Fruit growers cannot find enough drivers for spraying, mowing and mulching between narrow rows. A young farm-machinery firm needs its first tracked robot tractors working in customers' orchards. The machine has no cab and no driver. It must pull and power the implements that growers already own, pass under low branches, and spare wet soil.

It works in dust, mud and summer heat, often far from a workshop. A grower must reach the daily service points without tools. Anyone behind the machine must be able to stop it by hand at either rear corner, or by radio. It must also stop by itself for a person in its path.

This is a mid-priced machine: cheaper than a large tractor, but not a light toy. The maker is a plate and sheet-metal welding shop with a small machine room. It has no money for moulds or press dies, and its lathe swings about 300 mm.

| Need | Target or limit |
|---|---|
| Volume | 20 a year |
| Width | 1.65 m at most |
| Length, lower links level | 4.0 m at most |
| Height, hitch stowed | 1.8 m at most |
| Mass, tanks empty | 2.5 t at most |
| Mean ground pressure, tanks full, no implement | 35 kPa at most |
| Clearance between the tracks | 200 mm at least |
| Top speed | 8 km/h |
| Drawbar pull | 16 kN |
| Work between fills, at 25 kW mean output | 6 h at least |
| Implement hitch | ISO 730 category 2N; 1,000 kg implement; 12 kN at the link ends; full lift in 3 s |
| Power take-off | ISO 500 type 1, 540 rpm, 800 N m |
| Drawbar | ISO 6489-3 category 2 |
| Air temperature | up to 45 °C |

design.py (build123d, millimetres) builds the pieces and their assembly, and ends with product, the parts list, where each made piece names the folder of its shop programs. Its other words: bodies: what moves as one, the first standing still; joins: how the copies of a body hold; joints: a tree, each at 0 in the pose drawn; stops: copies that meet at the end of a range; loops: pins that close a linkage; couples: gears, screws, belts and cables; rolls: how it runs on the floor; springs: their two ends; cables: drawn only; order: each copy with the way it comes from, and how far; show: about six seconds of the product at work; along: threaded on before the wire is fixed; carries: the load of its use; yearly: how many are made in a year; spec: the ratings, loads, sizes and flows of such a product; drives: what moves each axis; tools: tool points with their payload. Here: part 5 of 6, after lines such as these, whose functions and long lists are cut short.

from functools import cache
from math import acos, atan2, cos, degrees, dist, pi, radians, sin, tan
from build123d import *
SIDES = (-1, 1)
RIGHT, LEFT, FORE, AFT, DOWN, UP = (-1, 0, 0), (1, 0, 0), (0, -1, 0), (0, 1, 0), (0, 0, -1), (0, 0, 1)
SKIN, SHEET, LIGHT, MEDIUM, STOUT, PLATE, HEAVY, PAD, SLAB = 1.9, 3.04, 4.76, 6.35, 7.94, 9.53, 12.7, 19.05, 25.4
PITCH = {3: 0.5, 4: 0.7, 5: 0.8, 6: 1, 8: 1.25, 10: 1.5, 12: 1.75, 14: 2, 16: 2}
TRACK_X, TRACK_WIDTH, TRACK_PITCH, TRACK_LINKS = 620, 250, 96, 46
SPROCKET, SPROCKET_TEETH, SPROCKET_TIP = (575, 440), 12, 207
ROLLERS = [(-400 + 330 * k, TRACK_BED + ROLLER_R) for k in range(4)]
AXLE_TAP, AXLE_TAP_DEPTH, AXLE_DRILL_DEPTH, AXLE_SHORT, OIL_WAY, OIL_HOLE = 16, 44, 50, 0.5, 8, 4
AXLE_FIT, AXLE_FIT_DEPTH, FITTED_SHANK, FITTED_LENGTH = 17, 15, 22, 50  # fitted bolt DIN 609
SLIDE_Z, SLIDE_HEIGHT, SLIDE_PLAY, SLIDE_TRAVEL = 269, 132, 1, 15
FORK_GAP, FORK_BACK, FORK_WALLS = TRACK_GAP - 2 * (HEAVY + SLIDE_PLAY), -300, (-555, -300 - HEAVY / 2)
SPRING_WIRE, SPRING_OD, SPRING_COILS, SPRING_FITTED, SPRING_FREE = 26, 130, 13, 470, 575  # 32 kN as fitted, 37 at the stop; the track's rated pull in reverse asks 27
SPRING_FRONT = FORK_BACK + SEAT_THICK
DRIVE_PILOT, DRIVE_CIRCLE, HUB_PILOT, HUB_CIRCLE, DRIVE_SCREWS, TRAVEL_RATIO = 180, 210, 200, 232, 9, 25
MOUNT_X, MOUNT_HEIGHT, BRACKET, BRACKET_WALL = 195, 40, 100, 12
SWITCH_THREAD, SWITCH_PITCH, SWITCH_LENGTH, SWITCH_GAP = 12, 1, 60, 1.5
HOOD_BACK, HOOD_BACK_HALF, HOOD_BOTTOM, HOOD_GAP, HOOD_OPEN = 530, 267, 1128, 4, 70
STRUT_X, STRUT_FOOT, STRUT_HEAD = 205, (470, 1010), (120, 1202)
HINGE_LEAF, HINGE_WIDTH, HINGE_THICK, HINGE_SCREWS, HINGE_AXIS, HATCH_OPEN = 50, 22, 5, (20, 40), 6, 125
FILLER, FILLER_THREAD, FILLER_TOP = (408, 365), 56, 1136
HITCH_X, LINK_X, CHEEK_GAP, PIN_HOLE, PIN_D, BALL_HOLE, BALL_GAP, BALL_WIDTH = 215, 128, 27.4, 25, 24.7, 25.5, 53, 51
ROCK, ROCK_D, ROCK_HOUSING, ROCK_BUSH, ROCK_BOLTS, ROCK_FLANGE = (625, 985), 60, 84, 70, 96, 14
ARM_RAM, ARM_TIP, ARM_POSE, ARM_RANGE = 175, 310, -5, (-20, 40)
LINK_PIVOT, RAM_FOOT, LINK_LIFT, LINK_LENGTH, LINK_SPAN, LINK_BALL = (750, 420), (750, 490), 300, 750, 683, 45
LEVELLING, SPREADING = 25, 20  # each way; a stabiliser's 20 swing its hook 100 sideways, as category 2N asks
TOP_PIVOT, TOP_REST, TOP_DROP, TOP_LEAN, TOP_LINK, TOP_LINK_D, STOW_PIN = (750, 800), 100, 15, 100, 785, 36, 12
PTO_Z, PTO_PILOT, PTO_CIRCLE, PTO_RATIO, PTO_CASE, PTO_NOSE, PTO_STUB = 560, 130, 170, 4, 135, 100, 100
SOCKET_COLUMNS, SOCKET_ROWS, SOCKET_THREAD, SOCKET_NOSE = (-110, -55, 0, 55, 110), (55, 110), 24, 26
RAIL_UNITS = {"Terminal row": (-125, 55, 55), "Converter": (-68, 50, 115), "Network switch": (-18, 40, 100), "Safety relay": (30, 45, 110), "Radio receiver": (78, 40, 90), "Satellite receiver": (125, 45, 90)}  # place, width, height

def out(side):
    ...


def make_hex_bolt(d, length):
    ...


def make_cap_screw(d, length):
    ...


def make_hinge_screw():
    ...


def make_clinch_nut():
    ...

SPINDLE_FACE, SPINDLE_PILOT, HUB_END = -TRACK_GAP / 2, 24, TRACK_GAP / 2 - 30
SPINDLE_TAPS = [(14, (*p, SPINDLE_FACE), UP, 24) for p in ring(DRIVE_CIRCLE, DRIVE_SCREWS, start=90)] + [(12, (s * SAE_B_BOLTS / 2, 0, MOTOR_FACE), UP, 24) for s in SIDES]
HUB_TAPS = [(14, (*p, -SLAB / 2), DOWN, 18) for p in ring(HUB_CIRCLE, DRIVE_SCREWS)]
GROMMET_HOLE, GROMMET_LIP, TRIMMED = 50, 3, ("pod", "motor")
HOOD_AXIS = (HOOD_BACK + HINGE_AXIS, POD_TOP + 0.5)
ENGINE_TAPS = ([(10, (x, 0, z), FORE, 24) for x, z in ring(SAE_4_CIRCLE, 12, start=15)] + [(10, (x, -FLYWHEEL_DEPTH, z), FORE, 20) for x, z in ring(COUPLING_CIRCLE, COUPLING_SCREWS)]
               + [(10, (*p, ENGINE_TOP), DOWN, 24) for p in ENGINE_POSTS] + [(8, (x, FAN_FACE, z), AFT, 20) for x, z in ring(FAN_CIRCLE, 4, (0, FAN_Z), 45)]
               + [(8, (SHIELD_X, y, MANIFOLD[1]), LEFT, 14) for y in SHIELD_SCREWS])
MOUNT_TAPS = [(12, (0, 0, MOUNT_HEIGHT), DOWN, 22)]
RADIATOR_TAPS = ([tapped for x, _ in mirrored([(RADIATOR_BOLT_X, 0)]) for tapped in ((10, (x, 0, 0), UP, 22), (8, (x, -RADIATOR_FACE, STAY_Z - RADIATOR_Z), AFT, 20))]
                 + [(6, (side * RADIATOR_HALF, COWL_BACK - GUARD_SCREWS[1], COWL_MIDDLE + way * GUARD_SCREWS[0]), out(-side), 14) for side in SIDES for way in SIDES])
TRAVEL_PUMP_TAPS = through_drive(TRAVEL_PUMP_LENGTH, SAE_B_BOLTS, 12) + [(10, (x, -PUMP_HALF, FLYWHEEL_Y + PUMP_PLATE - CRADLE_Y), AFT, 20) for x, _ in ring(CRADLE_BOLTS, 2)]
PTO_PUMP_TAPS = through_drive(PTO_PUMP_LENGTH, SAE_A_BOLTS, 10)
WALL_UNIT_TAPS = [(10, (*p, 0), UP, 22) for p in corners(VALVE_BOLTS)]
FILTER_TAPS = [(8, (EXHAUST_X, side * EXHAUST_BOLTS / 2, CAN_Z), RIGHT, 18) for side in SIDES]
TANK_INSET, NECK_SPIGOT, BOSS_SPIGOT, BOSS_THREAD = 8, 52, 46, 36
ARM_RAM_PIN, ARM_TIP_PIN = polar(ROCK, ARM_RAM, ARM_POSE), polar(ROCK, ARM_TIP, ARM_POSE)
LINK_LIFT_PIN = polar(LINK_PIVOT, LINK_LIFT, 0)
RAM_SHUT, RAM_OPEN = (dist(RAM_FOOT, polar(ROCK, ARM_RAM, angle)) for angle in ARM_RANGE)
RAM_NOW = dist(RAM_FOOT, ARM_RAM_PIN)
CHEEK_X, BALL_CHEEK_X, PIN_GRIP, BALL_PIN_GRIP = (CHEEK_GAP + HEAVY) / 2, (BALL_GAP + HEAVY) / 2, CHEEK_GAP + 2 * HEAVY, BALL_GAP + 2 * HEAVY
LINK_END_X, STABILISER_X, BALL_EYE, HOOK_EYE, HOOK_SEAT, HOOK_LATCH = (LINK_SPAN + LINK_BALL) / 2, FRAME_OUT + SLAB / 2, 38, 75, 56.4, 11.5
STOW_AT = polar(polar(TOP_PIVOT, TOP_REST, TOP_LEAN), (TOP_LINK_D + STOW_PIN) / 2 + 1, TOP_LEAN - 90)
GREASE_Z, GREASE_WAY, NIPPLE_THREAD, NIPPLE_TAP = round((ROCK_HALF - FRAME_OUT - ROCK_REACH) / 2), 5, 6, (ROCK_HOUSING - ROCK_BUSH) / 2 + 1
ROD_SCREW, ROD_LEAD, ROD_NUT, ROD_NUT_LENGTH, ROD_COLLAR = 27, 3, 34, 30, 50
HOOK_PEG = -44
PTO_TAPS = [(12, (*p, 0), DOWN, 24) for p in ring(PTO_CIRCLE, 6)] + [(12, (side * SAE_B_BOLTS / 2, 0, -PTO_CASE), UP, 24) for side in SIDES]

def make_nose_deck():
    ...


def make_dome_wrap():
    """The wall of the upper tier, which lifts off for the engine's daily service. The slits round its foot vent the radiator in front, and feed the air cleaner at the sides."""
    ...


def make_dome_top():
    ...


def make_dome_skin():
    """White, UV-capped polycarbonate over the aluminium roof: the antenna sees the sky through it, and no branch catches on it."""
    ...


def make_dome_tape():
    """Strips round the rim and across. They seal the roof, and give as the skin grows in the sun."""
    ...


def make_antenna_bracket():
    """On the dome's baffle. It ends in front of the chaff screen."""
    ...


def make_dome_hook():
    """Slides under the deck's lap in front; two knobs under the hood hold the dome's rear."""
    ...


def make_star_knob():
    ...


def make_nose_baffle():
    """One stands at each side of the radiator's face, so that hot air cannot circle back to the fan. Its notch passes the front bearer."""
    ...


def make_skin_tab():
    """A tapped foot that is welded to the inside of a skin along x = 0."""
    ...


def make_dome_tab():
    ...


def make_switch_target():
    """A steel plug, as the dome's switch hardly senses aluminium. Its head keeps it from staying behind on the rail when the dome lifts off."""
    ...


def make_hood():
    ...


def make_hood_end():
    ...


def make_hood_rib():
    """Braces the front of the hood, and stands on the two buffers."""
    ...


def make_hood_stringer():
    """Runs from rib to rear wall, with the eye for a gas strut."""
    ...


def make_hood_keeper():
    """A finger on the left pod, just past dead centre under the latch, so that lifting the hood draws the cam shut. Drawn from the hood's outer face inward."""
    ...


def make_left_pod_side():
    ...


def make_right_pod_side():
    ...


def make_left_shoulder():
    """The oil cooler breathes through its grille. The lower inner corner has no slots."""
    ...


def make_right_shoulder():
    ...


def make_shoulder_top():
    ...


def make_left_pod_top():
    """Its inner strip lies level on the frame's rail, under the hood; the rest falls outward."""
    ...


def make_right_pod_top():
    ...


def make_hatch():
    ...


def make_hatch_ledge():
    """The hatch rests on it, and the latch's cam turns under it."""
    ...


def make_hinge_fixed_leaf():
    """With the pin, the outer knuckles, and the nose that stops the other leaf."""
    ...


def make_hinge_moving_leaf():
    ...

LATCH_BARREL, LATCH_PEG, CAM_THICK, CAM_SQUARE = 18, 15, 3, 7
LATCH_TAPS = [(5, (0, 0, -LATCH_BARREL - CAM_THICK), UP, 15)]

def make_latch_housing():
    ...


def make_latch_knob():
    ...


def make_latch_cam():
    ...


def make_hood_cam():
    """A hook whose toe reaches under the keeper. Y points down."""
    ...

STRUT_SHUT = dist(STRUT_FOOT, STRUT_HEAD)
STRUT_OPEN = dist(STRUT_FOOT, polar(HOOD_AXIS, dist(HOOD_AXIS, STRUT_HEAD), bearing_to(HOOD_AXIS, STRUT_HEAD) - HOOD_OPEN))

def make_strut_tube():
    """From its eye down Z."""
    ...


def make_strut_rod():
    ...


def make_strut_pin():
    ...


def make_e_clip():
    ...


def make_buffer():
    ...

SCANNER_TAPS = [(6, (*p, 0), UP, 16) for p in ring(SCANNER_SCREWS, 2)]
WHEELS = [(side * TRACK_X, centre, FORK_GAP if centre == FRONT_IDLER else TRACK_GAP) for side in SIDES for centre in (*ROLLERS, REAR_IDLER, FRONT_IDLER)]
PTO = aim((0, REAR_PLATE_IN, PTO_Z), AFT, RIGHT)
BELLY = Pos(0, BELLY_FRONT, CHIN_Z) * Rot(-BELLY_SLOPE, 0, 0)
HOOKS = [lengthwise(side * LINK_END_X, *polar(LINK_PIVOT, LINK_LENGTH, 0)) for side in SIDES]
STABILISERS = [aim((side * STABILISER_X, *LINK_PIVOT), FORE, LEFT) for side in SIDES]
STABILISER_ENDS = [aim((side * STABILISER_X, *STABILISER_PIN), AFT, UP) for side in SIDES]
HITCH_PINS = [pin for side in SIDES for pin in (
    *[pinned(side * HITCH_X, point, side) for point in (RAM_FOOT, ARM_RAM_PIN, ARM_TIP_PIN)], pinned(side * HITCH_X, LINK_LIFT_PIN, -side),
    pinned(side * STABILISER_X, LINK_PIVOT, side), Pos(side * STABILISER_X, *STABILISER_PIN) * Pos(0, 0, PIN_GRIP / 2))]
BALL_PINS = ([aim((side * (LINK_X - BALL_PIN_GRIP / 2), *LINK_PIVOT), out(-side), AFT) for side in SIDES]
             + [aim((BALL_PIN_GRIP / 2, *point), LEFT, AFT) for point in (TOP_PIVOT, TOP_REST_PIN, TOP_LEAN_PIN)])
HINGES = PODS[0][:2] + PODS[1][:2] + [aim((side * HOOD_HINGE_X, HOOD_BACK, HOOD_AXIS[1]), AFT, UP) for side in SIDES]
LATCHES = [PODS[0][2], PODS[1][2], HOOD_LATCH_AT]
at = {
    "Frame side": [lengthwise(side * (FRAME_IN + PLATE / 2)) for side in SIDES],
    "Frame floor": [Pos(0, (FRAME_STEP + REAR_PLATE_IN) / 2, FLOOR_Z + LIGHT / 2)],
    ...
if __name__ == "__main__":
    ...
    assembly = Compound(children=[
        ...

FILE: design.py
        *[place * make_nose_deck() for place in at["Nose deck"]],  # Nose deck
        *[place * make_nose_baffle() for place in at["Nose baffle"]],  # Nose baffle
        *[place * make_dome_wrap() for place in at["Dome wrap"]],  # Dome wrap
        *[place * make_dome_top() for place in at["Dome top"]],  # Dome top
        *[place * make_dome_tape() for place in at["Dome tape"]],  # Dome tape
        *[place * make_dome_skin() for place in at["Dome skin"]],  # Dome skin
        *[place * make_antenna_bracket() for place in at["Antenna bracket"]],  # Antenna bracket
        *[place * make_dome_hook() for place in at["Dome hook"]],  # Dome hook
        *[place * make_skin_tab() for place in at["Nose tab"]],  # Nose tab
        *[place * make_hex_bolt(8, 20) for place in at["Nose bolt, thread lock"]],  # Nose bolt, thread lock
        *[place * make_dome_tab() for place in at["Dome tab"]],  # Dome tab
        *[place * make_switch_target() for place in at["Switch target"]],  # Switch target
        *[place * make_star_knob() for place in at["Dome knob"]],  # Dome knob
        *[place * make_right_pod_side() for place in at["Right pod side"]],  # Right pod side
        *[place * make_right_shoulder() for place in at["Right shoulder"]],  # Right shoulder
        *[place * make_right_pod_top() for place in at["Right pod top"]],  # Right pod top
        *[place * make_left_pod_side() for place in at["Left pod side"]],  # Left pod side
        *[place * make_left_shoulder() for place in at["Left shoulder"]],  # Left shoulder
        *[place * make_left_pod_top() for place in at["Left pod top"]],  # Left pod top
        *[place * make_shoulder_top() for place in at["Shoulder top"]],  # Shoulder top
        *[place * make_skin_tab() for place in at["Pod tab"]],  # Pod tab
        *[place * make_hex_bolt(8, 16) for place in at["Pod floor bolt, thread lock"]],  # Pod floor bolt, thread lock
        *[place * make_hex_bolt(8, 12) for place in at["Pod rail bolt, thread lock"]],  # Pod rail bolt, thread lock
        *[place * make_hatch_ledge() for place in at["Hatch ledge"]],  # Hatch ledge
        *[place * make_hatch() for place in at["Hatch"]],  # Hatch
        *[place * make_hinge_fixed_leaf() for place in at["Hinge fixed leaf"]],  # Hinge fixed leaf
        *[place * make_hinge_moving_leaf() for place in at["Hinge moving leaf"]],  # Hinge moving leaf
        *[place * make_hinge_screw() for place in at["Hinge screw"]],  # Hinge screw
        *[place * make_clinch_nut() for place in at["Clinch nut"]],  # Clinch nut
        *[place * make_latch_housing() for place in at["Latch housing"]],  # Latch housing
        *[place * make_latch_knob() for place in at["Latch knob"]],  # Latch knob
        *[place * make_latch_cam() for place in at["Latch cam"]],  # Latch cam
        *[place * make_hood_cam() for place in at["Hood cam"]],  # Hood cam
        *[place * make_cap_screw(5, 12) for place in at["Cam screw"]],  # Cam screw
        *[place * make_hood() for place in at["Hood"]],  # Hood
        *[place * make_hood_end() for place in at["Hood end"]],  # Hood end
        *[place * make_hood_rib() for place in at["Hood rib"]],  # Hood rib
        *[place * make_hood_stringer() for place in at["Hood stringer"]],  # Hood stringer
        *[place * make_hood_keeper() for place in at["Hood keeper"]],  # Hood keeper
        *[place * make_buffer() for place in at["Hood buffer"]],  # Hood buffer
        *[place * make_strut_tube() for place in at["Gas strut tube"]],  # Gas strut tube
        *[place * make_strut_rod() for place in at["Gas strut rod"]],  # Gas strut rod
        *[place * make_strut_pin() for place in at["Strut pin"]],  # Strut pin
        *[place * make_e_clip() for place in at["E-clip"]],  # E-clip
    ])


# ---- The product


def each(*names):
    return [f"{name}-{k + 1}" for name in names for k in range(len(at[name]))]


def one(name, k=0):
    return f"{name}-{k + 1}"


def some(name, *numbers):
    return [one(name, k) for k in numbers]


def share(k, parts, *names):
    """The k-th of so many equal shares of each piece's copies: a side's, a wheel's, a hinge's."""
    return [one(name, k * (len(at[name]) // parts) + j) for name in names for j in range(len(at[name]) // parts)]


def half(k, *names):
    return share(k, 2, *names)


def made(finish, material, *names):
    return {name: {"folder": name.lower().replace(" ", "_"), "material": material, "finish": finish} for name in names}


def thread(d, pitch, start, end, male=False):
    return {"male": male, "d": d, "pitch": pitch, "from": [0, 0, start], "to": [0, 0, end]}


def unit(sold_as, finish, grams, tapped=(), threads=(), material="steel"):
    listed = [{"male": False, "d": d, "pitch": PITCH[d], "from": list(mouth), "to": list(Vector(mouth) + Vector(way) * depth)} for d, mouth, way, depth in tapped] + list(threads)
    return {"bought": sold_as, "finish": finish, "material": material, "grams": grams, **({"threads": listed} if listed else {})}


WHITE, GREEN, GREY, BLACK = "#f2f1f1 paint", "#0c8f7c paint", "#45464c paint", "#1d1d20 paint"
S355, DC01 = "structural steel S355", "steel DC01"
TRAVEL_GEARBOX = "planetary hub gearbox 25:1, 5000 N m, with tapered roller bearings, face seal and spring-applied disc brake 250 N m"
TRAVEL_MOTOR = "two-speed hydraulic axial piston motor 42 cm3, 350 bar, 234 N m, SAE B, with two-channel Hall encoder"
PTO_GEARBOX = "planetary PTO gearbox 4:1, 1200 N m, with tapered roller bearings and lip seal"
PTO_MOTOR = "hydraulic axial piston motor 45 cm3, 420 bar, 300 N m, SAE B, with Hall encoder"
CYLINDER, STRUT, BEARING = "single-acting hydraulic cylinder 63/36 x 170, 180 bar, with hose-burst valve", "gas strut 300 N, 8/18, eye ends", "tapered roller bearing 30207, 35 x 72 x 18.25"
FACE_SEAL, AIR_CLEANER = "metal face seal in cassette, 45 x 72 x 14", "air cleaner 7 inch with saddle and aluminium outlet elbow"
HOOK, BALL_END = "weld-on quick hook, category 2, with spring latch", "weld-on ball end, category 2, ball 25.4 x 51"
LEVELLER = "levelling lift rod, category 2, with cardan yoke, self-locking lead screw M27 x 3 and lockable float"
SPREADER = "turnbuckle stabiliser with two cardan yokes and self-locking lead screw M27 x 3, 390 to 430 between its pins"
HINGE, LATCH = "steel strap hinge 100 x 22 with stop", "quarter-turn cam latch with wing knob and friction spring"


def panel_thread(depth):
    return thread(22, 1.5, 0, -depth, male=True)


STANDARD = {
    "ISO4017 M10x20": ["Belly bolt, thread lock"],
    "ISO4017 M16x250": ["Ballast bolt"],
    "ISO7040 M16": ["Ballast nut"],
    "ISO4017 M16x35": ["Track frame bolt, thread lock"],
    "ISO4017 M8x16": ["Cover bolt, thread lock", "Pod floor bolt, thread lock"],
    "ROD M24x730": ["Tension rod"],
    "ISO4032 M24": ["Tension nut", "Stop nut, thread lock"],
    "ISO4762 M14x45": ["Gearbox screw, thread lock", "Sprocket screw"],
    "ISO4762 M12x35": ["SAE B screw"],
    "ISO4762 M16x40": ["SAE C screw"],
    "ISO4017 M10x30": ["Cradle bolt, thread lock", "Stay bolt"],
    "ISO7040 M10": ["Stay nut"],
    "ISO4017 M12x30": ["Engine bolt, thread lock", "PTO bolt"],
    "ISO4017 M8x20": ["Fan bolt", "Nose bolt, thread lock"],
    "ISO4017 M8x25": ["Stay screw, thread lock"],
    "ISO4762 M10x25": ["Coupling screw"],
    "ISO4762 M10x40": ["Pump plate screw"],
    "ISO4762 M10x35": ["Gear pump screw"],
    "ISO4017 M10x25": ["Radiator bolt, thread lock", "Shelf bolt, thread lock", "Valve bolt", "Rock bearing bolt"],
    "ISO4017 M8x12": ["Saddle bolt, thread lock", "Pod rail bolt, thread lock", "Shield screw, ceramic thread lock"],
    "ISO4762 M8x25": ["Exhaust screw, ceramic thread lock"],
    "ISO4762 M6x12": ["Clip screw, thread lock", "Foot screw, thread lock"],
    "ISO4017 M6x12": ["Cooler bolt, thread lock", "Tank bolt, thread lock", "Guard screw, thread lock"],
    "ISO4762 M5x12": ["Sensor screw", "Box screw, thread lock", "Cam screw"],
    "ISO4017 M12x25": ["Tray bolt, thread lock"],
    "ROD M6x225": ["Battery rod"],
    "ISO7040 M6": ["Rod nut", "Battery nut"],
    "STANDOFF M3x10": ["Standoff"],
    "ISO4762 M3x8": ["Board screw"],
    "ISO4762 M5x10": ["Lid screw"],
    "ISO4762 M6x20": ["Scanner screw"],
    "ISO10642 M5x10": ["Hinge screw"],
    "CLINCH M5": ["Clinch nut"],
    "DIN6799 6": ["E-clip"],
    "FOOT 20x6": ["Hood buffer"],
}

pieces = {
    **made(GREY, S355, "Frame side", "Frame floor", "Front plate", "Rear plate", "Cross tube", "Tube flange", "Top rail", "Bulkhead", "Mount bracket", "Nose bearer", "Belly bar", "Chin baffle", "Scanner guard", "Radiator stay",
           "Right pod floor", "Left pod floor", "Pod gusset", "Strut lug", "Ballast arm", "Ballast beam", "Ballast web", "Hitch lug", "Cylinder lug", "Stabiliser lug", "Hitch beam", "Top link lug", "Drawbar", "PTO guard", "Belly plate",
           "Inner plate", "Outer plate", "Track roof", "Slide shelf", "Spring wall", "Track pad", "Drive doubler", "Scanner arm", "Track cover", "Engine shelf", "Tray", "Battery seat", "Battery clamp"),
    **made(BLACK, S355, "Fork arm", "Fork wall", "Pump plate", "Pump cradle", "Rockshaft", "Lift arm", "Lower link", "Link lug", "Rock bearing"),
    **made(BLACK, "mild steel S235", "Tank tub", "Tank front", "Tank back", "Tank side", "Tank skid", "Tank boss", "Filler neck"),
    **made("steel", "mild steel S235", "Tank baffle"),
    **made(BLACK, "steel C45", "Roller", "Sprocket"),
    **made(BLACK, "ductile iron", "Front idler", "Rear idler"),
    **made(BLACK, "spring steel", "Recoil spring"),
    **made("#35343c paint", "cast iron", "Ballast weight"),
    **made("zinc steel", "steel C45", "Wheel axle", "Idler axle", "Seal sleeve", "Spring seat"),
    **made("zinc steel", "mild steel S235", "Hood cam", "Switch target"),
    **made("zinc steel", "alloy steel 42CrMo4", "Hitch pin", "Top link pin"),
    **made("stainless steel", "stainless steel 304", "Exhaust pipe", "Exhaust flange", "Heat shield"),
    **made("bronze", "phosphor bronze", "Rock bush"),
    **made(WHITE, DC01, "Nose wrap", "Nose deck", "Nose baffle", "Right shoulder", "Left shoulder", "Shoulder top"),
    **made(WHITE, "aluminium", "Dome wrap", "Dome top", "Dome tab", "Dome hook"),
    **made(GREY, "mild steel S235", "Dome baffle", "Antenna bracket"),
    **made("#f2f1f1 plastic", "PC", "Dome skin"),
    **{name: {"folder": "skin_tab", "material": "mild steel S235", "finish": colour} for name, colour in (("Nose tab", WHITE), ("Pod tab", GREEN))},
    **made(GREEN, DC01, "Right pod side", "Left pod side", "Right pod top", "Left pod top", "Hatch", "Hood"),
    **made(GREEN, "mild steel S235", "Hatch ledge", "Hood end", "Hood rib", "Hood stringer", "Hood keeper"),
    **made("light grey paint", DC01, "Box tub", "Box end", "Box lid"),
    **made("black rubber", "foam", "Lid gasket", "Cooler seal"),
    **made("green", "FR4", "Driver board"),
    **{name: {"bought": sold_as} for sold_as, names in STANDARD.items() for name in names},
    "Rubber track": unit("rubber track 250 x 96 x 46 with steel cores and cords", "black rubber", 74000, material="rubber"),
    "Loom grommet": unit("grommet for hole 50 in plate 9.5", "black rubber", 14, material="rubber EPDM"),
    "Hose grommet": unit("grommet for hole 50 in plate 12.7", "black rubber", 17, material="rubber EPDM"),
    "Chin grommet": unit("grommet for hole 50 in plate 4.8", "black rubber", 10, material="rubber EPDM"),
    **{f"{name.title()} window trim": unit("self-gripping edge trim for plate 8 to 10, cut to length", "black rubber", 130, material="rubber EPDM") for name in TRIMMED},
    "Cable clip": unit("cushioned cable clip 6 with stand-off", "zinc steel", 9),
    "Bearing inner ring": unit(BEARING, "steel", 200),  # cone with its rollers; the raceways are drawn straight
    "Bearing outer ring": unit(BEARING, "steel", 120),
    **{name: unit("shim ring DIN 988 35 x 45, picked from 1.0 to 2.0 thick", "steel", 7) for name in ("Setting shim", "Packing shim")},
    "Face seal hub ring": unit(FACE_SEAL, "steel", 110),  # both seats are rubber coated and 0.3 tight; they are drawn as fitted
    "Face seal shaft ring": unit(FACE_SEAL, "steel", 80),
    "Axle bolt, thread lock": unit("fitted bolt DIN 609 M16 x 50, 10.9", "zinc steel", 115, threads=[thread(AXLE_TAP, 2, -FITTED_SHANK, -FITTED_LENGTH, male=True)]),
    "Gearbox spindle": unit(TRAVEL_GEARBOX, BLACK, 15000, SPINDLE_TAPS),
    "Gearbox hub": unit(TRAVEL_GEARBOX, BLACK, 21000, HUB_TAPS),
    "Gearbox sun shaft": unit(TRAVEL_GEARBOX, "steel", 1000),
    "Travel motor case": unit(TRAVEL_MOTOR, BLACK, 13000),
    "Travel motor rotor": unit(TRAVEL_MOTOR, "steel", 4500),
    "Engine": unit("diesel engine 2.9 l, four cylinders, 70 kW at 2300 rpm, SAE 4, with starter, alternator 14 V 120 A and controller", "#5b6066 paint", 275000, ENGINE_TAPS, material="cast iron"),
    "Rubber mount": unit("rubber mount 70 x 40, M12", "black rubber", 380, MOUNT_TAPS, [thread(12, 1.75, 0, -BRACKET_WALL, male=True)], "rubber NR"),
    "Fan": unit("pusher engine fan 500, seven blades", "black plastic", 1700, material="PA6-GF30"),
    "Radiator": unit("combination radiator for coolant, charge air and oil, core 560 x 600, with cowl, header tank, cold oil bypass, lift-out chaff screen and rubber-bushed mounts", BLACK, 33000, RADIATOR_TAPS, material="aluminium"),
    "Fan guard": unit("half of a split wire finger guard for fan 500", BLACK, 1100),
    "Coupling": unit("flexible flywheel coupling SAE 10, 500 N m, with hub for SAE C spline", "black plastic", 5000),
    "Travel pump": unit("tandem hydrostatic piston pump 2 x 46 cm3, 350 bar, SAE C, with charge pump 22 cm3 and 12 V proportional controls", BLACK, 50000, TRAVEL_PUMP_TAPS),
    "PTO pump": unit("hydrostatic piston pump 46 cm3, 420 bar, SAE B-B, with port for outside charge and 12 V proportional control", BLACK, 25000, PTO_PUMP_TAPS),
    "Gear pump": unit("gear pump 11 cm3, 180 bar, SAE A", "aluminium", 3500),
    "Valve block": unit("valve block, four sections with 12 V solenoids, relief and load-holding valves", "steel", 13000, WALL_UNIT_TAPS),
    "Charge filter": unit("spin-on hydraulic filter 10 micron with clogging indicator", "#d8d8d0 paint", 3500, WALL_UNIT_TAPS),
    "Particulate filter": unit("diesel particulate filter and silencer in insulating jacket, with saddle and lagged inlet elbow", "stainless steel", 17000, FILTER_TAPS, material="stainless steel 304"),
    "Exhaust gasket": unit("two-bolt exhaust gasket 70, steel with graphite", "steel", 20),
    "Exhaust lagging": unit("exhaust insulating sleeve 70 x 10, glass fibre in stainless foil, laced with wire", "stainless steel", 120, material="stainless steel 304"),
    "Air cleaner": unit(AIR_CLEANER, "black plastic", 2800, material="PP"),
    "Cleaner elbow": unit(AIR_CLEANER, "aluminium", 250, material="aluminium"),
    "Oil cooler": unit("oil cooler 260 x 485 with cold bypass valve and suction fan 12 V 90 W", BLACK, 9000, material="aluminium"),
    "Filler cap": unit("vented filler cap M56 x 2", "black plastic", 110, threads=[thread(FILLER_THREAD, 2, -12, 0)], material="PA6"),
    "Fuel stem": unit("hose stem M36 x 2 to 9, with bonded seal", "zinc steel", 270, threads=[thread(BOSS_THREAD, 2, 0, -16, male=True)]),
    "Suction elbow": unit("adjustable hose elbow M36 x 2 to 32, with O-ring and suction strainer", "zinc steel", 520, threads=[thread(BOSS_THREAD, 2, 0, -16, male=True)]),
    "Oil stem": unit("hose stem M36 x 2 to 20, with bonded seal", "zinc steel", 220, threads=[thread(BOSS_THREAD, 2, 0, -16, male=True)]),
    "Tank gauge": unit("level and temperature sensor 12 V, M36 x 2, with bonded seal", "stainless steel", 300, threads=[thread(BOSS_THREAD, 2, 0, -16, male=True)]),
    "Drain plug": unit("magnetic drain plug M36 x 2, with bonded seal", "zinc steel", 260, threads=[thread(BOSS_THREAD, 2, 0, -16, male=True)]),
    "Return filter": unit("hydraulic return filter 100 l/min, 16 micron, with bypass, on its foot", "aluminium", 2400, material="aluminium"),
    "Horn": unit("warning horn 12 V 10 W on its foot", "black plastic", 220, material="PA6-GF30"),
    "Fuel filter": unit("fuel filter with water trap on its foot", "#d8d8d0 paint", 1300, material="aluminium"),
    "Fuel pump": unit("fuel lift pump 12 V 24 W with shut-off valve, on its foot", "zinc steel", 650),
    "Fuse box": unit("sealed fuse box 12 V, 150 A main fuse and eight ways", "black plastic", 600, material="PA6-GF30"),
    "Isolator": unit("battery isolator switch 12 V 300 A", "#c0281e plastic", 400, material="PA6-GF30"),
    "PTO gearbox case": unit(PTO_GEARBOX, BLACK, 18500, PTO_TAPS),
    "PTO shaft": unit(PTO_GEARBOX, "steel", 4500),
    "PTO sun shaft": unit(PTO_GEARBOX, "steel", 450),
    "PTO motor case": unit(PTO_MOTOR, BLACK, 13000),
    "PTO motor rotor": unit(PTO_MOTOR, "steel", 4500),
    "Hose coupler": unit("quick coupler ISO 7241-A 1/2 inch, bulkhead M24 x 1.5", "zinc steel", 380, threads=[thread(24, 1.5, 0, -36, male=True)]),
    "Coupler nut": unit("bulkhead nut M24 x 1.5", "zinc steel", 17, threads=[thread(24, 1.5, 0, 5)]),
    "Grease nipple": unit("grease nipple DIN 71412 A M6", "zinc steel", 3, threads=[thread(NIPPLE_THREAD, 1, 0, -5.5, male=True)]),
    "Sensor magnet": unit("position marker: diametral magnet 6 x 3 in an aluminium plug for hole 16", "aluminium", 5, material="aluminium"),
    "Angle sensor": unit("Hall angle encoder 12 V, IP67", "black plastic", 70, material="PBT-GF30"),
    "Cylinder barrel": unit(CYLINDER, BLACK, 6000),
    "Cylinder rod": unit(CYLINDER, "chrome", 3700),
    "Ball end": unit(BALL_END, BLACK, 550, material="mild steel S235"),
    "Link ball": unit(BALL_END, "zinc steel", 350),
    "Hook end": unit(HOOK, BLACK, 2100, material="mild steel S235"),
    "Hook latch": unit(HOOK, "zinc steel", 100),
    "Lift rod yoke": unit(LEVELLER, BLACK, 1550),
    "Lift rod head": unit(LEVELLER, BLACK, 600),
    "Lift rod sleeve": unit(LEVELLER, BLACK, 2000),
    "Lift rod screw": unit(LEVELLER, BLACK, 2300),
    "Stabiliser yoke": unit(SPREADER, BLACK, 1400),
    "Stabiliser head": unit(SPREADER, BLACK, 600),
    "Stabiliser sleeve": unit(SPREADER, BLACK, 800),
    "Stabiliser screw": unit(SPREADER, BLACK, 950),
    "Stow pin": unit("ball lock pin 12 x 80 with push button", "stainless steel", 150, material="stainless steel 304"),
    "Top link": unit("top link, category 2, 620 to 900 between its balls", BLACK, 5600),
    "Shim ring": unit("shim ring DIN 988 25 x 35 x 1.2", "steel", 4),
    "Retaining ring": unit("retaining ring DIN 471 24 x 1.2", "blackened steel", 2, material="spring steel") | {"flexible": True},
    "Battery": unit("lead-acid battery 12 V 95 Ah, size L5", "black plastic", 23000, material="PP"),
    "Socket": unit("sealed bulkhead socket M24, keyed", "black plastic", 35, threads=[thread(SOCKET_THREAD, 1.5, 0, -12, male=True)], material="PA6-GF30"),
    "Socket nut": unit("lock nut M24 x 1.5", "black plastic", 4, threads=[thread(SOCKET_THREAD, 1.5, 0, 5)], material="PA6-GF30"),
    "Lid spacer": unit("spacer ring 5.3 x 10 x 2", "zinc steel", 1),
    "DIN rail": unit("DIN rail TS 35 x 7.5, 340 long", "zinc steel", 115),
    "Converter": unit("buffered DC converter 12 V to 12 V 120 W for DIN rail", "grey plastic", 520, material="PC"),
    "Safety relay": unit("safety relay 12 V 4 W, eight two-channel inputs, contacts 3 x 8 A, for DIN rail", "#e8c21a plastic", 300, material="PC"),
    "Network switch": unit("Ethernet switch 12 V 3 W, five ports, for DIN rail", "dark grey plastic", 220, material="PC"),
    "Satellite receiver": unit("RTK satellite receiver with inertial unit 12 V 4 W for DIN rail", "dark grey plastic", 250, material="PC"),
    "Radio receiver": unit("remote control receiver with safe stop 12 V 3 W for DIN rail", "#e07a1a plastic", 220, material="PC"),
    "Terminal row": unit("row of ten terminals 57 A with a blade fuse for each branch, for DIN rail", "grey plastic", 140, material="PA6"),
    "Navigation computer": unit("fanless vehicle computer 12 V 25 W", "black anodised aluminium", 1200, material="aluminium"),
    "Machine controller": unit("mobile machine controller 12 V 6 W with CAN, encoder inputs, and separate supplies for logic and outputs", "aluminium", 700, material="aluminium"),
    "Laser scanner": unit("outdoor safety laser scanner 12 V 7 W with Ethernet and switched fields", "#e8c21a plastic", 850, SCANNER_TAPS, material="PC"),
    "Stop button": unit("emergency stop button 22 mm, two contacts, IP67", "#c0281e plastic", 60, threads=[panel_thread(14)], material="PA6-GF30"),
    "Dome switch": unit("inductive safety switch M12 x 1, flush, 12 V, two channels", "stainless steel", 40, threads=[thread(SWITCH_THREAD, SWITCH_PITCH, 0, -45, male=True)], material="stainless steel 304"),
    "Switch nut": unit("lock nut M12 x 1", "stainless steel", 5, threads=[thread(SWITCH_THREAD, SWITCH_PITCH, 0, 5)], material="stainless steel 304"),

    "Antenna": unit("satellite and radio antenna, through-hole M22", "white plastic", 190, threads=[panel_thread(14)], material="ASA"),
    "Dome tape": unit("double-sided acrylic foam tape 25 x 2, white", "white rubber", 160, material="foam"),
    "Panel nut": unit("panel nut M22 x 1.5", "zinc steel", 10, threads=[thread(22, 1.5, 0, 5)]),
    "Hinge fixed leaf": unit(HINGE, BLACK, 50),
    "Hinge moving leaf": unit(HINGE, BLACK, 40),
    "Latch housing": unit(LATCH, BLACK, 45, threads=[panel_thread(LATCH_BARREL)], material="zinc"),
    "Latch knob": unit(LATCH, BLACK, 40, LATCH_TAPS, material="zinc"),
    "Latch cam": unit("cam 42 for quarter-turn latch", "zinc steel", 25),
    "Dome knob": unit("star knob 40 with locking stud M8 x 16", "black plastic", 30, threads=[thread(8, PITCH[8], 0, -16, male=True)]),
    "Gas strut tube": unit(STRUT, BLACK, 170),
    "Gas strut rod": unit(STRUT, "chrome", 90),
    "Strut pin": unit("grooved clevis pin 8 x 28", "zinc steel", 14),
}

HANDS = ("right", "left")
WHEEL_NAMES = [f"{hand} {name}" for hand in HANDS for name in (*(f"roller {k + 1}" for k in range(len(ROLLERS))), "rear idler", "front idler")]
WHEEL_COPIES = [copy for k in (0, 1) for copy in half(k, "Roller", "Rear idler", "Front idler")]
AXLE_COPIES = [copy for k in (0, 1) for copy in half(k, "Wheel axle", "Idler axle")]
PER_SIDE = len(WHEELS) // 2


def of_wheel(w, *names):
    return share(w, len(WHEELS), *names)


def hinge_parts(h, leaf):
    """Screws and nuts of a hinge's fixed (0) or moving (1) leaf."""
    first = 4 * h + 2 * leaf
    return some("Hinge screw", first, first + 1) + (some("Clinch nut", first, first + 1) if h < 4 else [])


def hitch_pin(k, place):
    """A pin with its shim and ring: 0 cylinder foot, 1 cylinder rod, 2 arm tip, 3 lift rod's foot, 4 and 5 the stabiliser's ends."""
    return [one(name, len(HITCH_PINS) // 2 * k + place) for name in ("Hitch pin", "Shim ring", "Retaining ring")]


def ball_pin(k):
    """Likewise: 0 and 1 the lower links' balls, 2 the top link's, 3 and 4 its rests."""
    return [one("Top link pin", k), *(one(name, len(HITCH_PINS) + k) for name in ("Shim ring", "Retaining ring"))]


CAMS = each("Latch cam", "Hood cam")


def turning_latch(k):
    return [one("Latch knob", k), CAMS[k], one("Cam screw", k)]


def lid_parts(k, hinges):
    return [one("Latch housing", k), one("Panel nut", k), *(copy for h in hinges for copy in [one("Hinge moving leaf", h), *hinge_parts(h, 1)])]


bodies = {
    "frame": each("Frame side"),
    **{name: [WHEEL_COPIES[w], *of_wheel(w, "Bearing outer ring", "Face seal hub ring")] for w, name in enumerate(WHEEL_NAMES)},
    "rockshaft": each("Rockshaft", "Lift arm", "Sensor magnet"),
    "top link": each("Top link"),
    "stow pin": each("Stow pin"),
    "PTO shaft": each("PTO shaft"),
    "PTO rotor": each("PTO motor rotor", "PTO sun shaft"),
    "hood": each("Hood", "Hood end", "Hood rib", "Hood stringer") + lid_parts(2, (4, 5)) + some("Strut pin", 1, 3) + some("E-clip", 1, 3),
    "hood latch": turning_latch(2),
}
for k, hand in enumerate(HANDS):
    front = PER_SIDE * k + PER_SIDE - 1
    bodies |= {
        f"{hand} sprocket": half(k, "Sprocket", "Gearbox hub", "Sprocket screw"),
        f"{hand} rotor": half(k, "Travel motor rotor", "Gearbox sun shaft"),
        f"{hand} fork": half(k, "Fork arm", "Fork wall", "Idler axle") + [one("Spring seat", 2 * k)] + of_wheel(front, "Setting shim", "Bearing inner ring", "Packing shim", "Seal sleeve", "Face seal shaft ring", "Axle bolt, thread lock"),
        f"{hand} barrel": half(k, "Cylinder barrel"),
        f"{hand} piston": half(k, "Cylinder rod") + hitch_pin(k, 1),
        f"{hand} lift yoke": half(k, "Lift rod yoke") + hitch_pin(k, 2),
        f"{hand} lift rod": half(k, "Lift rod head"),
        f"{hand} levelling sleeve": half(k, "Lift rod sleeve"),
        f"{hand} lift screw": half(k, "Lift rod screw") + hitch_pin(k, 3),
        f"{hand} lower link": half(k, "Lower link", "Ball end", "Link lug", "Hook end"),
        f"{hand} hook latch": half(k, "Hook latch"),
        f"{hand} front yoke": some("Stabiliser yoke", 2 * k) + hitch_pin(k, 4),
        f"{hand} stabiliser": half(k, "Stabiliser head"),
        f"{hand} spreading sleeve": half(k, "Stabiliser sleeve"),
        f"{hand} stabiliser screw": half(k, "Stabiliser screw"),
        f"{hand} rear yoke": some("Stabiliser yoke", 2 * k + 1) + hitch_pin(k, 5),
        f"{hand} hatch": half(k, "Hatch") + lid_parts(k, (2 * k, 2 * k + 1)),
        f"{hand} latch": turning_latch(k),
        f"{hand} strut rod": half(k, "Gas strut rod"),
        f"{hand} strut tube": half(k, "Gas strut tube"),
    }


def joined(how, these, those):
    return [[a, b, how] for a in these for b in those]


def paired(how, these, those):
    return [[a, b, how] for a, b in zip(these, those)]


def welded(these, those):
    return joined("weld", these, those)


# All welds are MAG fillets, except on the skins, which are TIG welded and ground flush.
joins = [
    *welded(each("Frame side"), each("Frame floor", "Front plate", "Rear plate", "Cross tube", "Bulkhead", "Nose bearer", "Belly bar", "Chin baffle", "Hitch beam")),
    *welded(each("Chin baffle"), some("Scanner guard", 0)),
    *welded(each("Rear plate"), each("Hitch lug", "Cylinder lug", "Hitch beam", "Top link lug", "Drawbar", "PTO guard", "Frame floor", "Bulkhead")),
    *welded(each("Drawbar"), each("Hitch lug")),
    *welded(each("Ballast arm"), each("Front plate", "Ballast beam")),
    *welded(each("Ballast beam"), each("Ballast web")),
    *paired("weld", each("Tube flange"), 2 * each("Cross tube")),
    *welded(each("Rockshaft"), each("Lift arm")),
    *welded(each("Exhaust pipe"), each("Exhaust flange")),
    *joined("tie", each("Exhaust lagging"), each("Exhaust pipe")),
    *welded(each("Tray"), each("Battery seat")),
    *welded(each("Box tub"), each("Box end")),
    *welded(each("Nose wrap"), each("Nose deck", "Nose tab", "Nose baffle")),
    *welded(each("Nose deck"), each("Nose baffle")),
    *welded(each("Dome baffle"), each("Antenna bracket")),
    *welded(each("Dome wrap"), each("Dome top", "Dome tab", "Dome hook")),
    *joined("press", each("Switch target"), some("Dome tab", 0)),
    *joined("glue", each("Dome tape"), each("Dome top", "Dome skin")),
    *welded(each("Hood"), each("Hood end", "Hood rib", "Hood stringer")),
    *welded(each("Left pod top"), each("Hood keeper")),
    *joined("press", each("Box tub"), each("Standoff") + each("Clinch nut")[16:-4]),
    *paired("press", some("Box end", 0, 0, 1, 1), each("Clinch nut")[-4:]),
    *joined("snap", each("DIN rail"), each(*RAIL_UNITS)),
    *paired("press", each("Rock bush"), each("Rock bearing")),
    *paired("snap", each("Retaining ring"), each("Hitch pin", "Top link pin")),
    *paired("snap", each("Loom grommet"), some("Frame side", 0, 1, 1)),
    *joined("snap", each("Hose grommet"), each("Rear plate")),
    *joined("snap", each("Chin grommet"), each("Chin baffle")),
    *paired("snap", each("E-clip"), each("Strut pin")),
    *paired("glue", each("Hood buffer"), each("Right pod top", "Left pod top")),
    *paired("glue", each("Cooler seal"), each("Oil cooler")),
    *joined("glue", each("Sensor magnet"), each("Rockshaft")),
]
for w in range(len(WHEELS)):
    joins += joined("press", [WHEEL_COPIES[w]], of_wheel(w, "Bearing outer ring", "Face seal hub ring")) + joined("press", [AXLE_COPIES[w]], of_wheel(w, "Seal sleeve"))
    joins += paired("press", of_wheel(w, "Seal sleeve"), of_wheel(w, "Face seal shaft ring"))
for k, hand in enumerate(("Right", "Left")):
    top, wall, shoulder, floor = (each(f"{hand} {name}") for name in ("pod top", "pod side", "shoulder", "pod floor"))
    joins += [
        *welded(half(k, "Frame side"), half(k, "Top rail", "Mount bracket", "Pod gusset", "Stabiliser lug") + floor),
        *welded(floor, half(k, "Pod gusset")),
        *welded(half(k, "Top rail"), half(k, "Strut lug")),
        *welded(half(k, "Inner plate", "Outer plate"), half(k, "Track roof", "Slide shelf", "Spring wall")),
        *welded(half(k, "Inner plate"), half(k, "Track pad", "Drive doubler")),
        *welded(half(k, "Drive doubler"), [one("Track pad", 2 * k + 1)]),
        *welded(half(k, "Scanner arm"), half(k, "Drive doubler") + some("Scanner guard", k + 1)),
        *welded(half(k, "Fork arm"), half(k, "Fork wall")),
        *welded(half(k, "Tank tub"), half(k, "Tank front", "Tank back", "Tank baffle", "Tank side", "Tank skid", "Filler neck")),
        *welded(half(k, "Tank side"), half(k, "Tank front", "Tank back")),
        *welded(half(k, "Tank front"), half(k, "Tank baffle")),
        *paired("weld", half(k, "Tank front", "Tank front", "Tank back", "Tank tub"), half(k, "Tank boss")),
        *welded(half(k, "Lower link"), half(k, "Ball end", "Link lug", "Hook end")),
        *welded(wall, top + shoulder + half(k, "Pod tab")),
        *welded(half(k, "Shoulder top"), top + shoulder),
        *welded(top, half(k, "Hatch ledge")),
    ]
    for h in (2 * k, 2 * k + 1):
        joins += joined("press", top, hinge_parts(h, 0)[2:]) + joined("press", half(k, "Hatch"), hinge_parts(h, 1)[2:])


def point(place, *local):
    return list((place * Pos(*local)).position) if local else list(place.position)


def way_of(place, *local):
    return list((place * Pos(*local)).position - place.position)


def hinge(name, on, where, axis=LEFT, **more):
    return {"name": name, "type": "hinge", "on": on, "moves": name, "at": list(where), "axis": list(axis), **more}


def slide(name, on, where, axis, reach, **more):
    return {"name": name, "type": "slide", "on": on, "moves": name, "at": list(where), "axis": list(axis), "range": list(reach), **more}


def turnbuckle(screw, sleeve, head, place, travel, copies):
    """The screw slides as its sleeve is turned, and swivels a little in its thread."""
    where, axis = point(place), way_of(place, 0, 0, 1)
    return [slide(screw, head, where, axis, (-travel, travel)) | {"type": "turn-slide", "range": {"slide": [-travel, travel], "turn": [-SWIVEL, SWIVEL]}},
            hinge(sleeve, head, where, axis, range=[way * 360 * travel / ROD_LEAD for way in SIDES], holds_by=copies)]


def latch_joint(name, on, k):
    return hinge(name, on, point(LATCHES[k]), way_of(LATCHES[k], 0, 0, 1), range=[0, 90], holds_by=[one("Latch housing", k), one("Latch knob", k)])


LIFT_RANGE = [angle - ARM_POSE for angle in ARM_RANGE]
TOP_LINK_UP, STOW_OUT, LINK_RANGE, SWIVEL = TOP_DROP + TOP_LEAN, BALL_PIN_GRIP + 2, [-23, 58], 22

joints = [
    hinge("rockshaft", "frame", (0, *ROCK), range=LIFT_RANGE),
    hinge("top link", "frame", (0, *TOP_PIVOT), range=[0, TOP_LINK_UP], after={"stow pin": STOW_OUT}, holds_by="hand"),
    slide("stow pin", "frame", (0, *STOW_AT), LEFT, (0, STOW_OUT), comes_out=True),
    hinge("PTO shaft", "frame", point(PTO), AFT),
    hinge("PTO rotor", "frame", point(PTO), AFT),
    hinge("hood", "frame", (0, *HOOD_AXIS), RIGHT, range=[0, HOOD_OPEN], after={"hood latch": 90}, holds_by=half(0, "Gas strut tube", "Gas strut rod")),
    latch_joint("hood latch", "hood", 2),
]
stops = [
    {"joint": "top link", "at": 0, "between": [one("Top link"), one("Top link pin", 3)]},
    {"joint": "top link", "at": TOP_LINK_UP, "between": [one("Top link"), one("Top link pin", 4)]},
    {"joint": "hood", "at": 0, "between": [one("Hood rib"), one("Hood buffer")]},
    {"joint": "hood", "at": HOOD_OPEN, "between": half(0, "Gas strut tube", "Gas strut rod")},
]
couples = [{"follows": "PTO rotor", "drive": "PTO shaft", "ratio": PTO_RATIO, "between": each("PTO sun shaft", "PTO shaft"), "unit": True}]
drives = [
    {"joint": "rockshaft", "by": half(0, "Cylinder barrel", "Cylinder rod"), "rated": 14000, "peak": 16000, "speed": 20, "brake": True},
    {"joint": "PTO shaft", "by": each("PTO motor case", "PTO motor rotor"), "rated": 800, "peak": 1100, "speed": 3240},
]
loops, springs = [], []
for k, (hand, side) in enumerate(zip(HANDS, SIDES)):
    x, hitch_x, strut_x = side * TRACK_X, side * HITCH_X, side * STRUT_X
    lift_head, stabiliser_head = at["Lift rod head"][k], at["Stabiliser head"][k]
    joints += [
        hinge(f"{hand} sprocket", "frame", (x, *SPROCKET)),
        hinge(f"{hand} rotor", "frame", (x, *SPROCKET)),
        slide(f"{hand} fork", "frame", (x, FORK_BACK, SLIDE_Z), AFT, (0, SLIDE_TRAVEL)),
        hinge(f"{hand} barrel", "frame", (hitch_x, *RAM_FOOT), range=[-2, 7]),
        slide(f"{hand} piston", f"{hand} barrel", (hitch_x, *RAM_FOOT), way_of(at["Cylinder barrel"][k], 0, 0, 1), (RAM_SHUT - RAM_NOW, RAM_OPEN - RAM_NOW)),
        hinge(f"{hand} lift yoke", "rockshaft", (hitch_x, *ARM_TIP_PIN), range=[-54, 20]),
        hinge(f"{hand} lift rod", f"{hand} lift yoke", point(lift_head), way_of(lift_head, 0, 1, 0), range=[-SWIVEL, SWIVEL]),
        *turnbuckle(f"{hand} lift screw", f"{hand} levelling sleeve", f"{hand} lift rod", lift_head, LEVELLING, half(k, "Lift rod sleeve", "Lift rod screw")),
        hinge(f"{hand} lower link", "frame", (side * LINK_X, *LINK_PIVOT)) | {"type": "ball", "range": {"turn": LINK_RANGE, "tilt": [-SWIVEL, SWIVEL], "lean": [-SWIVEL, SWIVEL]}},
        hinge(f"{hand} front yoke", "frame", point(STABILISERS[k]), range=[-22, 63]),
        hinge(f"{hand} stabiliser", f"{hand} front yoke", point(stabiliser_head), UP, range=[-SWIVEL, SWIVEL]),
        *turnbuckle(f"{hand} stabiliser screw", f"{hand} spreading sleeve", f"{hand} stabiliser", stabiliser_head, SPREADING, half(k, "Stabiliser sleeve", "Stabiliser screw")),
        hinge(f"{hand} rear yoke", f"{hand} stabiliser screw", point(at["Stabiliser screw"][k]), range=[-SWIVEL, SWIVEL]),
        slide(f"{hand} hook latch", f"{hand} lower link", point(HOOKS[k], HOOK_PEG, 30, 0), FORE, (0, HOOK_LATCH), holds_by=half(k, "Hook end", "Hook latch")),
        hinge(f"{hand} hatch", "frame", point(HINGES[2 * k], 0, 0, HINGE_AXIS), way_of(HINGES[2 * k], 0, -1, 0), range=[0, HATCH_OPEN], after={f"{hand} latch": 90},
              holds_by=half(k, "Hatch", "Hatch ledge")),  # it swings by hand: shut it lies on the ledge, open it leans past centre on the hinge's stop
        latch_joint(f"{hand} latch", f"{hand} hatch", k),
        hinge(f"{hand} strut rod", "frame", (strut_x, *STRUT_FOOT), RIGHT, range=[0, 75]),
        slide(f"{hand} strut tube", f"{hand} strut rod", (strut_x, *STRUT_FOOT), way_of(at["Gas strut rod"][k], 0, 0, 1), (0, STRUT_OPEN - STRUT_SHUT)),
    ]
    stops += [
        {"joint": f"{hand} fork", "at": 0, "between": [one("Fork wall", 2 * k + 1), one("Stop nut, thread lock", 2 * k)]},
        {"joint": f"{hand} fork", "at": SLIDE_TRAVEL, "between": [one("Spring seat", 2 * k), one("Stop nut, thread lock", 2 * k + 1)]},
        {"joint": f"{hand} hatch", "at": 0, "between": half(k, "Hatch", "Hatch ledge")},
        {"joint": f"{hand} hatch", "at": HATCH_OPEN, "between": [one("Hinge moving leaf", 2 * k), one("Hinge fixed leaf", 2 * k)]},
    ]
    loops += [
        {"between": [f"{hand} piston", "rockshaft"], "at": [hitch_x, *ARM_RAM_PIN], "axis": LEFT},
        *[{"between": [f"{hand} lift screw", f"{hand} lower link"], "at": [hitch_x + way * SLAB / 2, *LINK_LIFT_PIN], "axis": LEFT} for way in SIDES],
        *[{"between": [f"{hand} rear yoke", f"{hand} lower link"], "at": point(STABILISER_ENDS[k], way * SLAB / 2, 0, 0), "axis": UP} for way in SIDES],
        {"between": [f"{hand} strut tube", "hood"], "at": [strut_x, *STRUT_HEAD], "axis": LEFT},
    ]
    springs += [{"copy": one("Recoil spring", k), "from": ["frame", [x, SPRING_FRONT + SPRING_FITTED, SLIDE_Z]], "to": [f"{hand} fork", [x, SPRING_FRONT, SLIDE_Z]]}]
    couples += [{"follows": f"{hand} rotor", "drive": f"{hand} sprocket", "ratio": -TRAVEL_RATIO, "between": half(k, "Gearbox sun shaft", "Gearbox hub"), "unit": True},
                {"follows": f"{hand} lift screw.slide", "drive": f"{hand} levelling sleeve", "ratio": -ROD_LEAD / 360, "between": half(k, "Lift rod screw", "Lift rod sleeve"), "unit": True},
                {"follows": f"{hand} stabiliser screw.slide", "drive": f"{hand} spreading sleeve", "ratio": -ROD_LEAD / 360, "between": half(k, "Stabiliser screw", "Stabiliser sleeve"), "unit": True}]
    drives += [{"joint": f"{hand} sprocket", "by": half(k, "Travel motor case", "Travel motor rotor"), "rated": 2500, "peak": 5000, "speed": 695, "brake": True}]
for w, (name, (x, centre, gap)) in enumerate(zip(WHEEL_NAMES, WHEELS)):
    k = w // PER_SIDE
    joints.append(hinge(name, f"{HANDS[k]} fork" if gap == FORK_GAP else "frame", (x, *centre)))
    couples.append({"follows": name, "drive": f"{HANDS[k]} sprocket", "between": [WHEEL_COPIES[w], one("Sprocket", k)], "belt": one("Rubber track", k)})


# ---- Order of assembly


def put(copies, way=None, travel=0):
    return {"put": copies, "from": list(way), "travel": travel} if way else {"put": copies}


def led(copies, *moves):
    """Moves from the place outward."""
    return {"put": copies, "path": [list(move) for move in moves]}


def along(copies, place, travel):
    """Along the Z of a place; a negative travel comes from below."""
    return put(copies, way_of(place, 0, 0, 1 if travel > 0 else -1), abs(travel))


def axial(name, travel, numbers=None):
    """Copies that go in along their own axes, one step for each direction."""
    steps = {}
    for k in range(len(at[name])) if numbers is None else numbers:
        way = tuple(round(v, 6) for v in way_of(at[name][k], 0, 0, 1 if travel > 0 else -1))
        steps.setdefault(way, []).append(one(name, k))
    return [put(copies, way, abs(travel)) for way, copies in steps.items()]


def span(k, parts, name):
    return range(k * len(at[name]) // parts, (k + 1) * len(at[name]) // parts)


def group(name, *steps):
    return {"group": name, "steps": list(steps)}


def wheel_group(w):
    both = (2 * w, 2 * w + 1)
    near, far = (some("Bearing inner ring", k) + some("Bearing outer ring", k) for k in both)
    return group(WHEEL_NAMES[w], put([AXLE_COPIES[w]]), *axial("Setting shim", 50, both), put([WHEEL_COPIES[w]], LEFT, 160), put(near, RIGHT, 60), put(far, LEFT, 60),
                 *axial("Packing shim", 40, both), *axial("Seal sleeve", 40, both),
                 *[put(some("Face seal hub ring", k) + some("Face seal shaft ring", k), out(side), 30) for k, side in zip(both, SIDES)])


def track_unit(k):
    hand, outward, inward = HANDS[k], out(SIDES[k]), out(-SIDES[k])
    wheels = range(PER_SIDE * k, PER_SIDE * (k + 1))
    nuts = half(k, "Stop nut, thread lock", "Tension nut")
    return [
        *map(wheel_group, wheels),
        group(f"{hand} tensioner", put(some("Fork arm", 2 * k)), put(half(k, "Fork wall"), LEFT, 60), put(some("Fork arm", 2 * k + 1), LEFT, 60),
              put(half(k, "Tension rod"), AFT, 80), put(nuts[:1], FORE, 40), put(some("Spring seat", 2 * k), AFT, 730), put(nuts[1:2], AFT, 680), put(half(k, "Recoil spring"), AFT, 730),
              put(some("Spring seat", 2 * k + 1), AFT, 270), put(nuts[2:3], AFT, 240), put(nuts[3:4], AFT, 150),
              put([f"@{WHEEL_NAMES[wheels[-1]]}"], FORE, 260), *axial("Axle bolt, thread lock", 65, span(wheels[-1], len(WHEELS), "Axle bolt, thread lock"))),
        group(f"{hand} travel gearbox", put(half(k, "Gearbox spindle", "Gearbox hub", "Gearbox sun shaft")), put(half(k, "Sprocket"), outward, 100), put(half(k, "Sprocket screw"), outward, 80)),
        group(f"{hand} track unit", put(half(k, "Inner plate")), put(half(k, "Track pad"), inward, 40), put(half(k, "Drive doubler"), inward, 40), put(half(k, "Track roof"), outward, 40), put(half(k, "Slide shelf"), outward, 160),
              put(half(k, "Spring wall"), outward, 160), put(half(k, "Outer plate"), outward, 40), put(half(k, "Scanner arm"), inward, 40), put(some("Scanner guard", k + 1), AFT, 40),
              put([f"@{hand} tensioner"], FORE, 910), put(nuts[4:], AFT, 95),
              led([f"@{hand} travel gearbox"], (SIDES[k] * (SPINDLE_PILOT + 2), 0, 0), (0, 0, 400)), put(half(k, "Gearbox screw, thread lock"), inward, 65),
              put(half(k, "Travel motor case", "Travel motor rotor"), inward, 60), put(share(k, 4, "SAE B screw"), inward, 220),
              *[step for w in wheels[:-1] for step in (put([f"@{WHEEL_NAMES[w]}"], DOWN, 220), *axial("Axle bolt, thread lock", 65, (2 * w, 2 * w + 1)))],
              put(half(k, "Track cover"), outward, 40), put(half(k, "Cover bolt, thread lock"), outward, 40),
              put(some("Laser scanner", k + 1), AFT, 130), put(share(k + 1, 3, "Scanner screw"), FORE, 40)),
        put([f"@{hand} track unit"], outward, 500), put(half(k, "Track frame bolt, thread lock"), inward, 60),
        {"put": half(k, "Rubber track"), "in_place": "wound"},  # the endless track is levered over the wheels with the fork drawn back
    ]


def tank(k):
    return [
        group(f"{HANDS[k]} tank", put(half(k, "Tank tub")), put(half(k, "Tank baffle"), LEFT, 160), put(half(k, "Tank front", "Tank back"), LEFT, 280), *axial("Tank boss", 40, span(k, 2, "Tank boss")),
              put(half(k, "Tank side"), LEFT, 40), put(half(k, "Filler neck"), UP, 40), put(half(k, "Tank skid"), DOWN, 40), put(each("Suction elbow", "Oil stem") if k else each("Fuel stem"), FORE, 190),
              put(half(k, "Tank gauge"), AFT, 40), put(half(k, "Drain plug"), DOWN, 40)),
        put([f"@{HANDS[k]} tank"], UP, 420), put(half(k, "Tank bolt, thread lock"), UP, 400),
    ]


def latch_steps(k):
    return [along(share(k, 3, "Latch housing", "Latch knob"), LATCHES[k], 40), *axial("Panel nut", 30, [k]), along([CAMS[k]], LATCHES[k], -30), *axial("Cam screw", 30, [k])]


def hinge_steps(h):
    return [along(share(h, len(HINGES), "Hinge fixed leaf", "Hinge moving leaf"), HINGES[h], 40), along(share(h, len(HINGES), "Hinge screw"), HINGES[h], 30)]


def pod(k):
    hand, outward = ("Right", "Left")[k], out(SIDES[k])
    hinges = (2 * k, 2 * k + 1)
    return [
        group(f"{HANDS[k]} hatch", put(half(k, "Hatch")), along([nut for h in hinges for nut in hinge_parts(h, 1)[2:]], HINGES[2 * k], -30), *latch_steps(k)[:2]),
        group(f"{HANDS[k]} pod", put(each(f"{hand} pod side")), put(each(f"{hand} shoulder"), FORE, 60), put(each(f"{hand} pod top"), UP, 40), put(half(k, "Shoulder top"), UP, 40),
              put(half(k, "Pod tab"), out(-SIDES[k]), 400), put(half(k, "Hatch ledge"), DOWN, 300), *([put(each("Hood keeper"), UP, 40)] if k else []),
              along([nut for h in hinges for nut in hinge_parts(h, 0)[2:]], HINGES[2 * k], -30), put(half(k, "Hood buffer"), UP, 20),
              *axial("Stop button", 50, [k]), *axial("Panel nut", 45, [3 + k]),
              along([f"@{HANDS[k]} hatch"], HINGES[2 * k], 60), *[step for h in hinges for step in hinge_steps(h)], *latch_steps(k)[2:]),
        put([f"@{HANDS[k]} pod"], UP, 640), *[led([bolt], (0, 0, -24), (-SIDES[k] * 150, round_tube, -20), (0, 0, -700)) for bolt, round_tube in zip(half(k, "Pod floor bolt, thread lock"), (0, 90))],
        put(half(k, "Pod rail bolt, thread lock"), UP, 40), put(half(k, "Filler cap"), UP, 40),
    ]


def pin_steps(copies, head, travel):
    shank, *rings = copies
    return [along([shank], head, travel), *[along([copy], head, -12) for copy in rings]]


def ball_pin_steps(k):
    return pin_steps(ball_pin(k), BALL_PINS[k], 100)


def hitch(k):
    def pin(place):
        return pin_steps(hitch_pin(k, place), HITCH_PINS[len(HITCH_PINS) // 2 * k + place], 90)

    return [
        put(half(k, "Cylinder barrel", "Cylinder rod"), AFT, 260), *pin(0), *pin(1),
        group(f"{HANDS[k]} lower link", put(half(k, "Lower link")), put(half(k, "Ball end", "Link ball"), FORE, 30), put(half(k, "Link lug"), out(SIDES[k]), 60), put(half(k, "Hook end", "Hook latch"), AFT, 30),
              put(half(k, "Stabiliser yoke", "Stabiliser head", "Stabiliser sleeve", "Stabiliser screw"), out(SIDES[k]), 90), *pin(5)),
        put([f"@{HANDS[k]} lower link"], AFT, 150), *ball_pin_steps(k), *pin(4),
        led(half(k, "Lift rod yoke", "Lift rod head", "Lift rod sleeve", "Lift rod screw"), (0, 50, 45), (0, 120, 300)), *pin(2), *pin(3),
    ]


order = [
    put(some("Frame side", 0)),
    put(each("Cross tube"), LEFT, 800),
    put(each("Rear plate", "Front plate", "Belly bar", "Chin baffle"), LEFT, 60), put(some("Scanner guard", 0), DOWN, 40), put(each("Hitch beam"), FORE, 40), put(each("Frame floor"), DOWN, 60), put(each("Bulkhead"), UP, 300),
    put(some("Frame side", 1), LEFT, 300),
    *[step for k, side in enumerate(SIDES) for step in (
        put(half(k, "Tube flange", "Stabiliser lug"), out(side), 40), put(half(k, "Mount bracket"), out(-side), 120), put(half(k, "Top rail"), UP, 40), put(half(k, "Strut lug"), out(-side), 60),
        put(each(f"{HANDS[k].title()} pod floor"), out(side), 300), put(half(k, "Pod gusset"), out(side), 400))],
    put(each("Nose bearer"), UP, 40), put(each("Ballast arm"), FORE, 40), put(each("Ballast beam"), FORE, 40), put(each("Ballast web"), FORE, 40),
    put(each("PTO guard", "Drawbar", "Top link lug"), AFT, 60), put(each("Hitch lug", "Cylinder lug"), AFT, 120),
    put(some("Loom grommet", 0), LEFT, 30), put(some("Loom grommet", 1, 2), RIGHT, 30), put(each("Hose grommet"), FORE, 30), put(each("Chin grommet"), DOWN, 30),
    {"put": each("Pod window trim", "Motor window trim"), "in_place": "wound"},  # the strip is pushed on round the edge
    *[led(each(name), (80, 0, 0), (0, 0, 650)) for name in ("Cable clip", "Clip screw, thread lock")],
    led(each("Charge filter"), (70, 0, 0), (0, 0, 720)), led(each("Valve block"), (-70, 0, 0), (0, 0, 720)), *axial("Valve bolt", 50),
    put(some("Laser scanner", 0), FORE, 130), put(share(0, 3, "Scanner screw"), AFT, 40),
    *track_unit(0), *track_unit(1),
    group("PTO drive", put(each("PTO gearbox case", "PTO shaft", "PTO sun shaft")), put(each("PTO motor case", "PTO motor rotor"), FORE, 60), put(share(2, 4, "SAE B screw"), FORE, 220)),
    led(["@PTO drive"], (0, -380, 0), (0, 0, 720)), put(each("PTO bolt"), AFT, 250), put(each("Hose coupler"), AFT, 220), put(each("Coupler nut"), FORE, 50),
    put(each("Rubber mount"), UP, 30),
    group("power pack", put(each("Engine")), put(each("Fan"), FORE, 40), put(each("Fan bolt"), FORE, 60), put(each("Coupling"), AFT, 70), put(each("Coupling screw"), AFT, 80),
          put(each("Pump plate"), AFT, 40), put(each("Pump plate screw"), AFT, 60), put(each("Travel pump"), AFT, 80), put(each("SAE C screw"), AFT, 460),
          put(each("Pump cradle"), DOWN, 30), put(each("Cradle bolt, thread lock"), DOWN, 40),
          put(each("PTO pump"), AFT, 60), put(share(3, 4, "SAE B screw"), AFT, 260), put(each("Gear pump"), AFT, 60), put(each("Gear pump screw"), AFT, 160)),
    led(["@power pack"], (0, 0, 200), (0, -40, 0), (0, 0, 560)), put(each("Engine bolt, thread lock"), UP, 560),
    led(each("Heat shield"), (0, -25, 0), (0, 0, 220)), put(each("Shield screw, ceramic thread lock"), RIGHT, 80),
    put(each("Radiator"), FORE, 400), put(each("Radiator bolt, thread lock"), DOWN, 200),
    *[put(half(k, name), out(side), travel) for k, side in enumerate(SIDES) for name, travel in (("Fan guard", 290), ("Guard screw, thread lock", 30))],
    group("dome baffle", put(each("Dome baffle")), put(each("Antenna bracket"), AFT, 40), put(each("Antenna"), UP, 30), *axial("Panel nut", 45, [7])), put(["@dome baffle"], FORE, 140),
    put(each("Radiator stay"), FORE, 140), put(each("Stay bolt"), UP, 40), put(each("Stay nut"), DOWN, 40), put(each("Stay screw, thread lock"), FORE, 40),
    put(each("Engine shelf"), UP, 40), put(each("Shelf bolt, thread lock"), UP, 40), put(each("Particulate filter"), UP, 120), put(each("Air cleaner", "Cleaner elbow"), UP, 120), put(each("Saddle bolt, thread lock"), UP, 220),
    along(each("Belly plate"), BELLY, -90), *axial("Belly bolt, thread lock", 40),
    put(each("Oil cooler"), UP, 600), put(each("Cooler bolt, thread lock"), UP, 520), *axial("Cooler seal", 30), *tank(0), *tank(1),
    put(each("Fuel filter", "Fuel pump", "Fuse box", "Isolator", "Horn", "Return filter"), UP, 400), put(each("Foot screw, thread lock"), UP, 400),
    group("rockshaft", put(each("Rockshaft")), put(half(0, "Lift arm"), RIGHT, 100), put(half(1, "Lift arm"), LEFT, 100), put(each("Sensor magnet"), LEFT, 20)),
    put(["@rockshaft"], UP, 200),
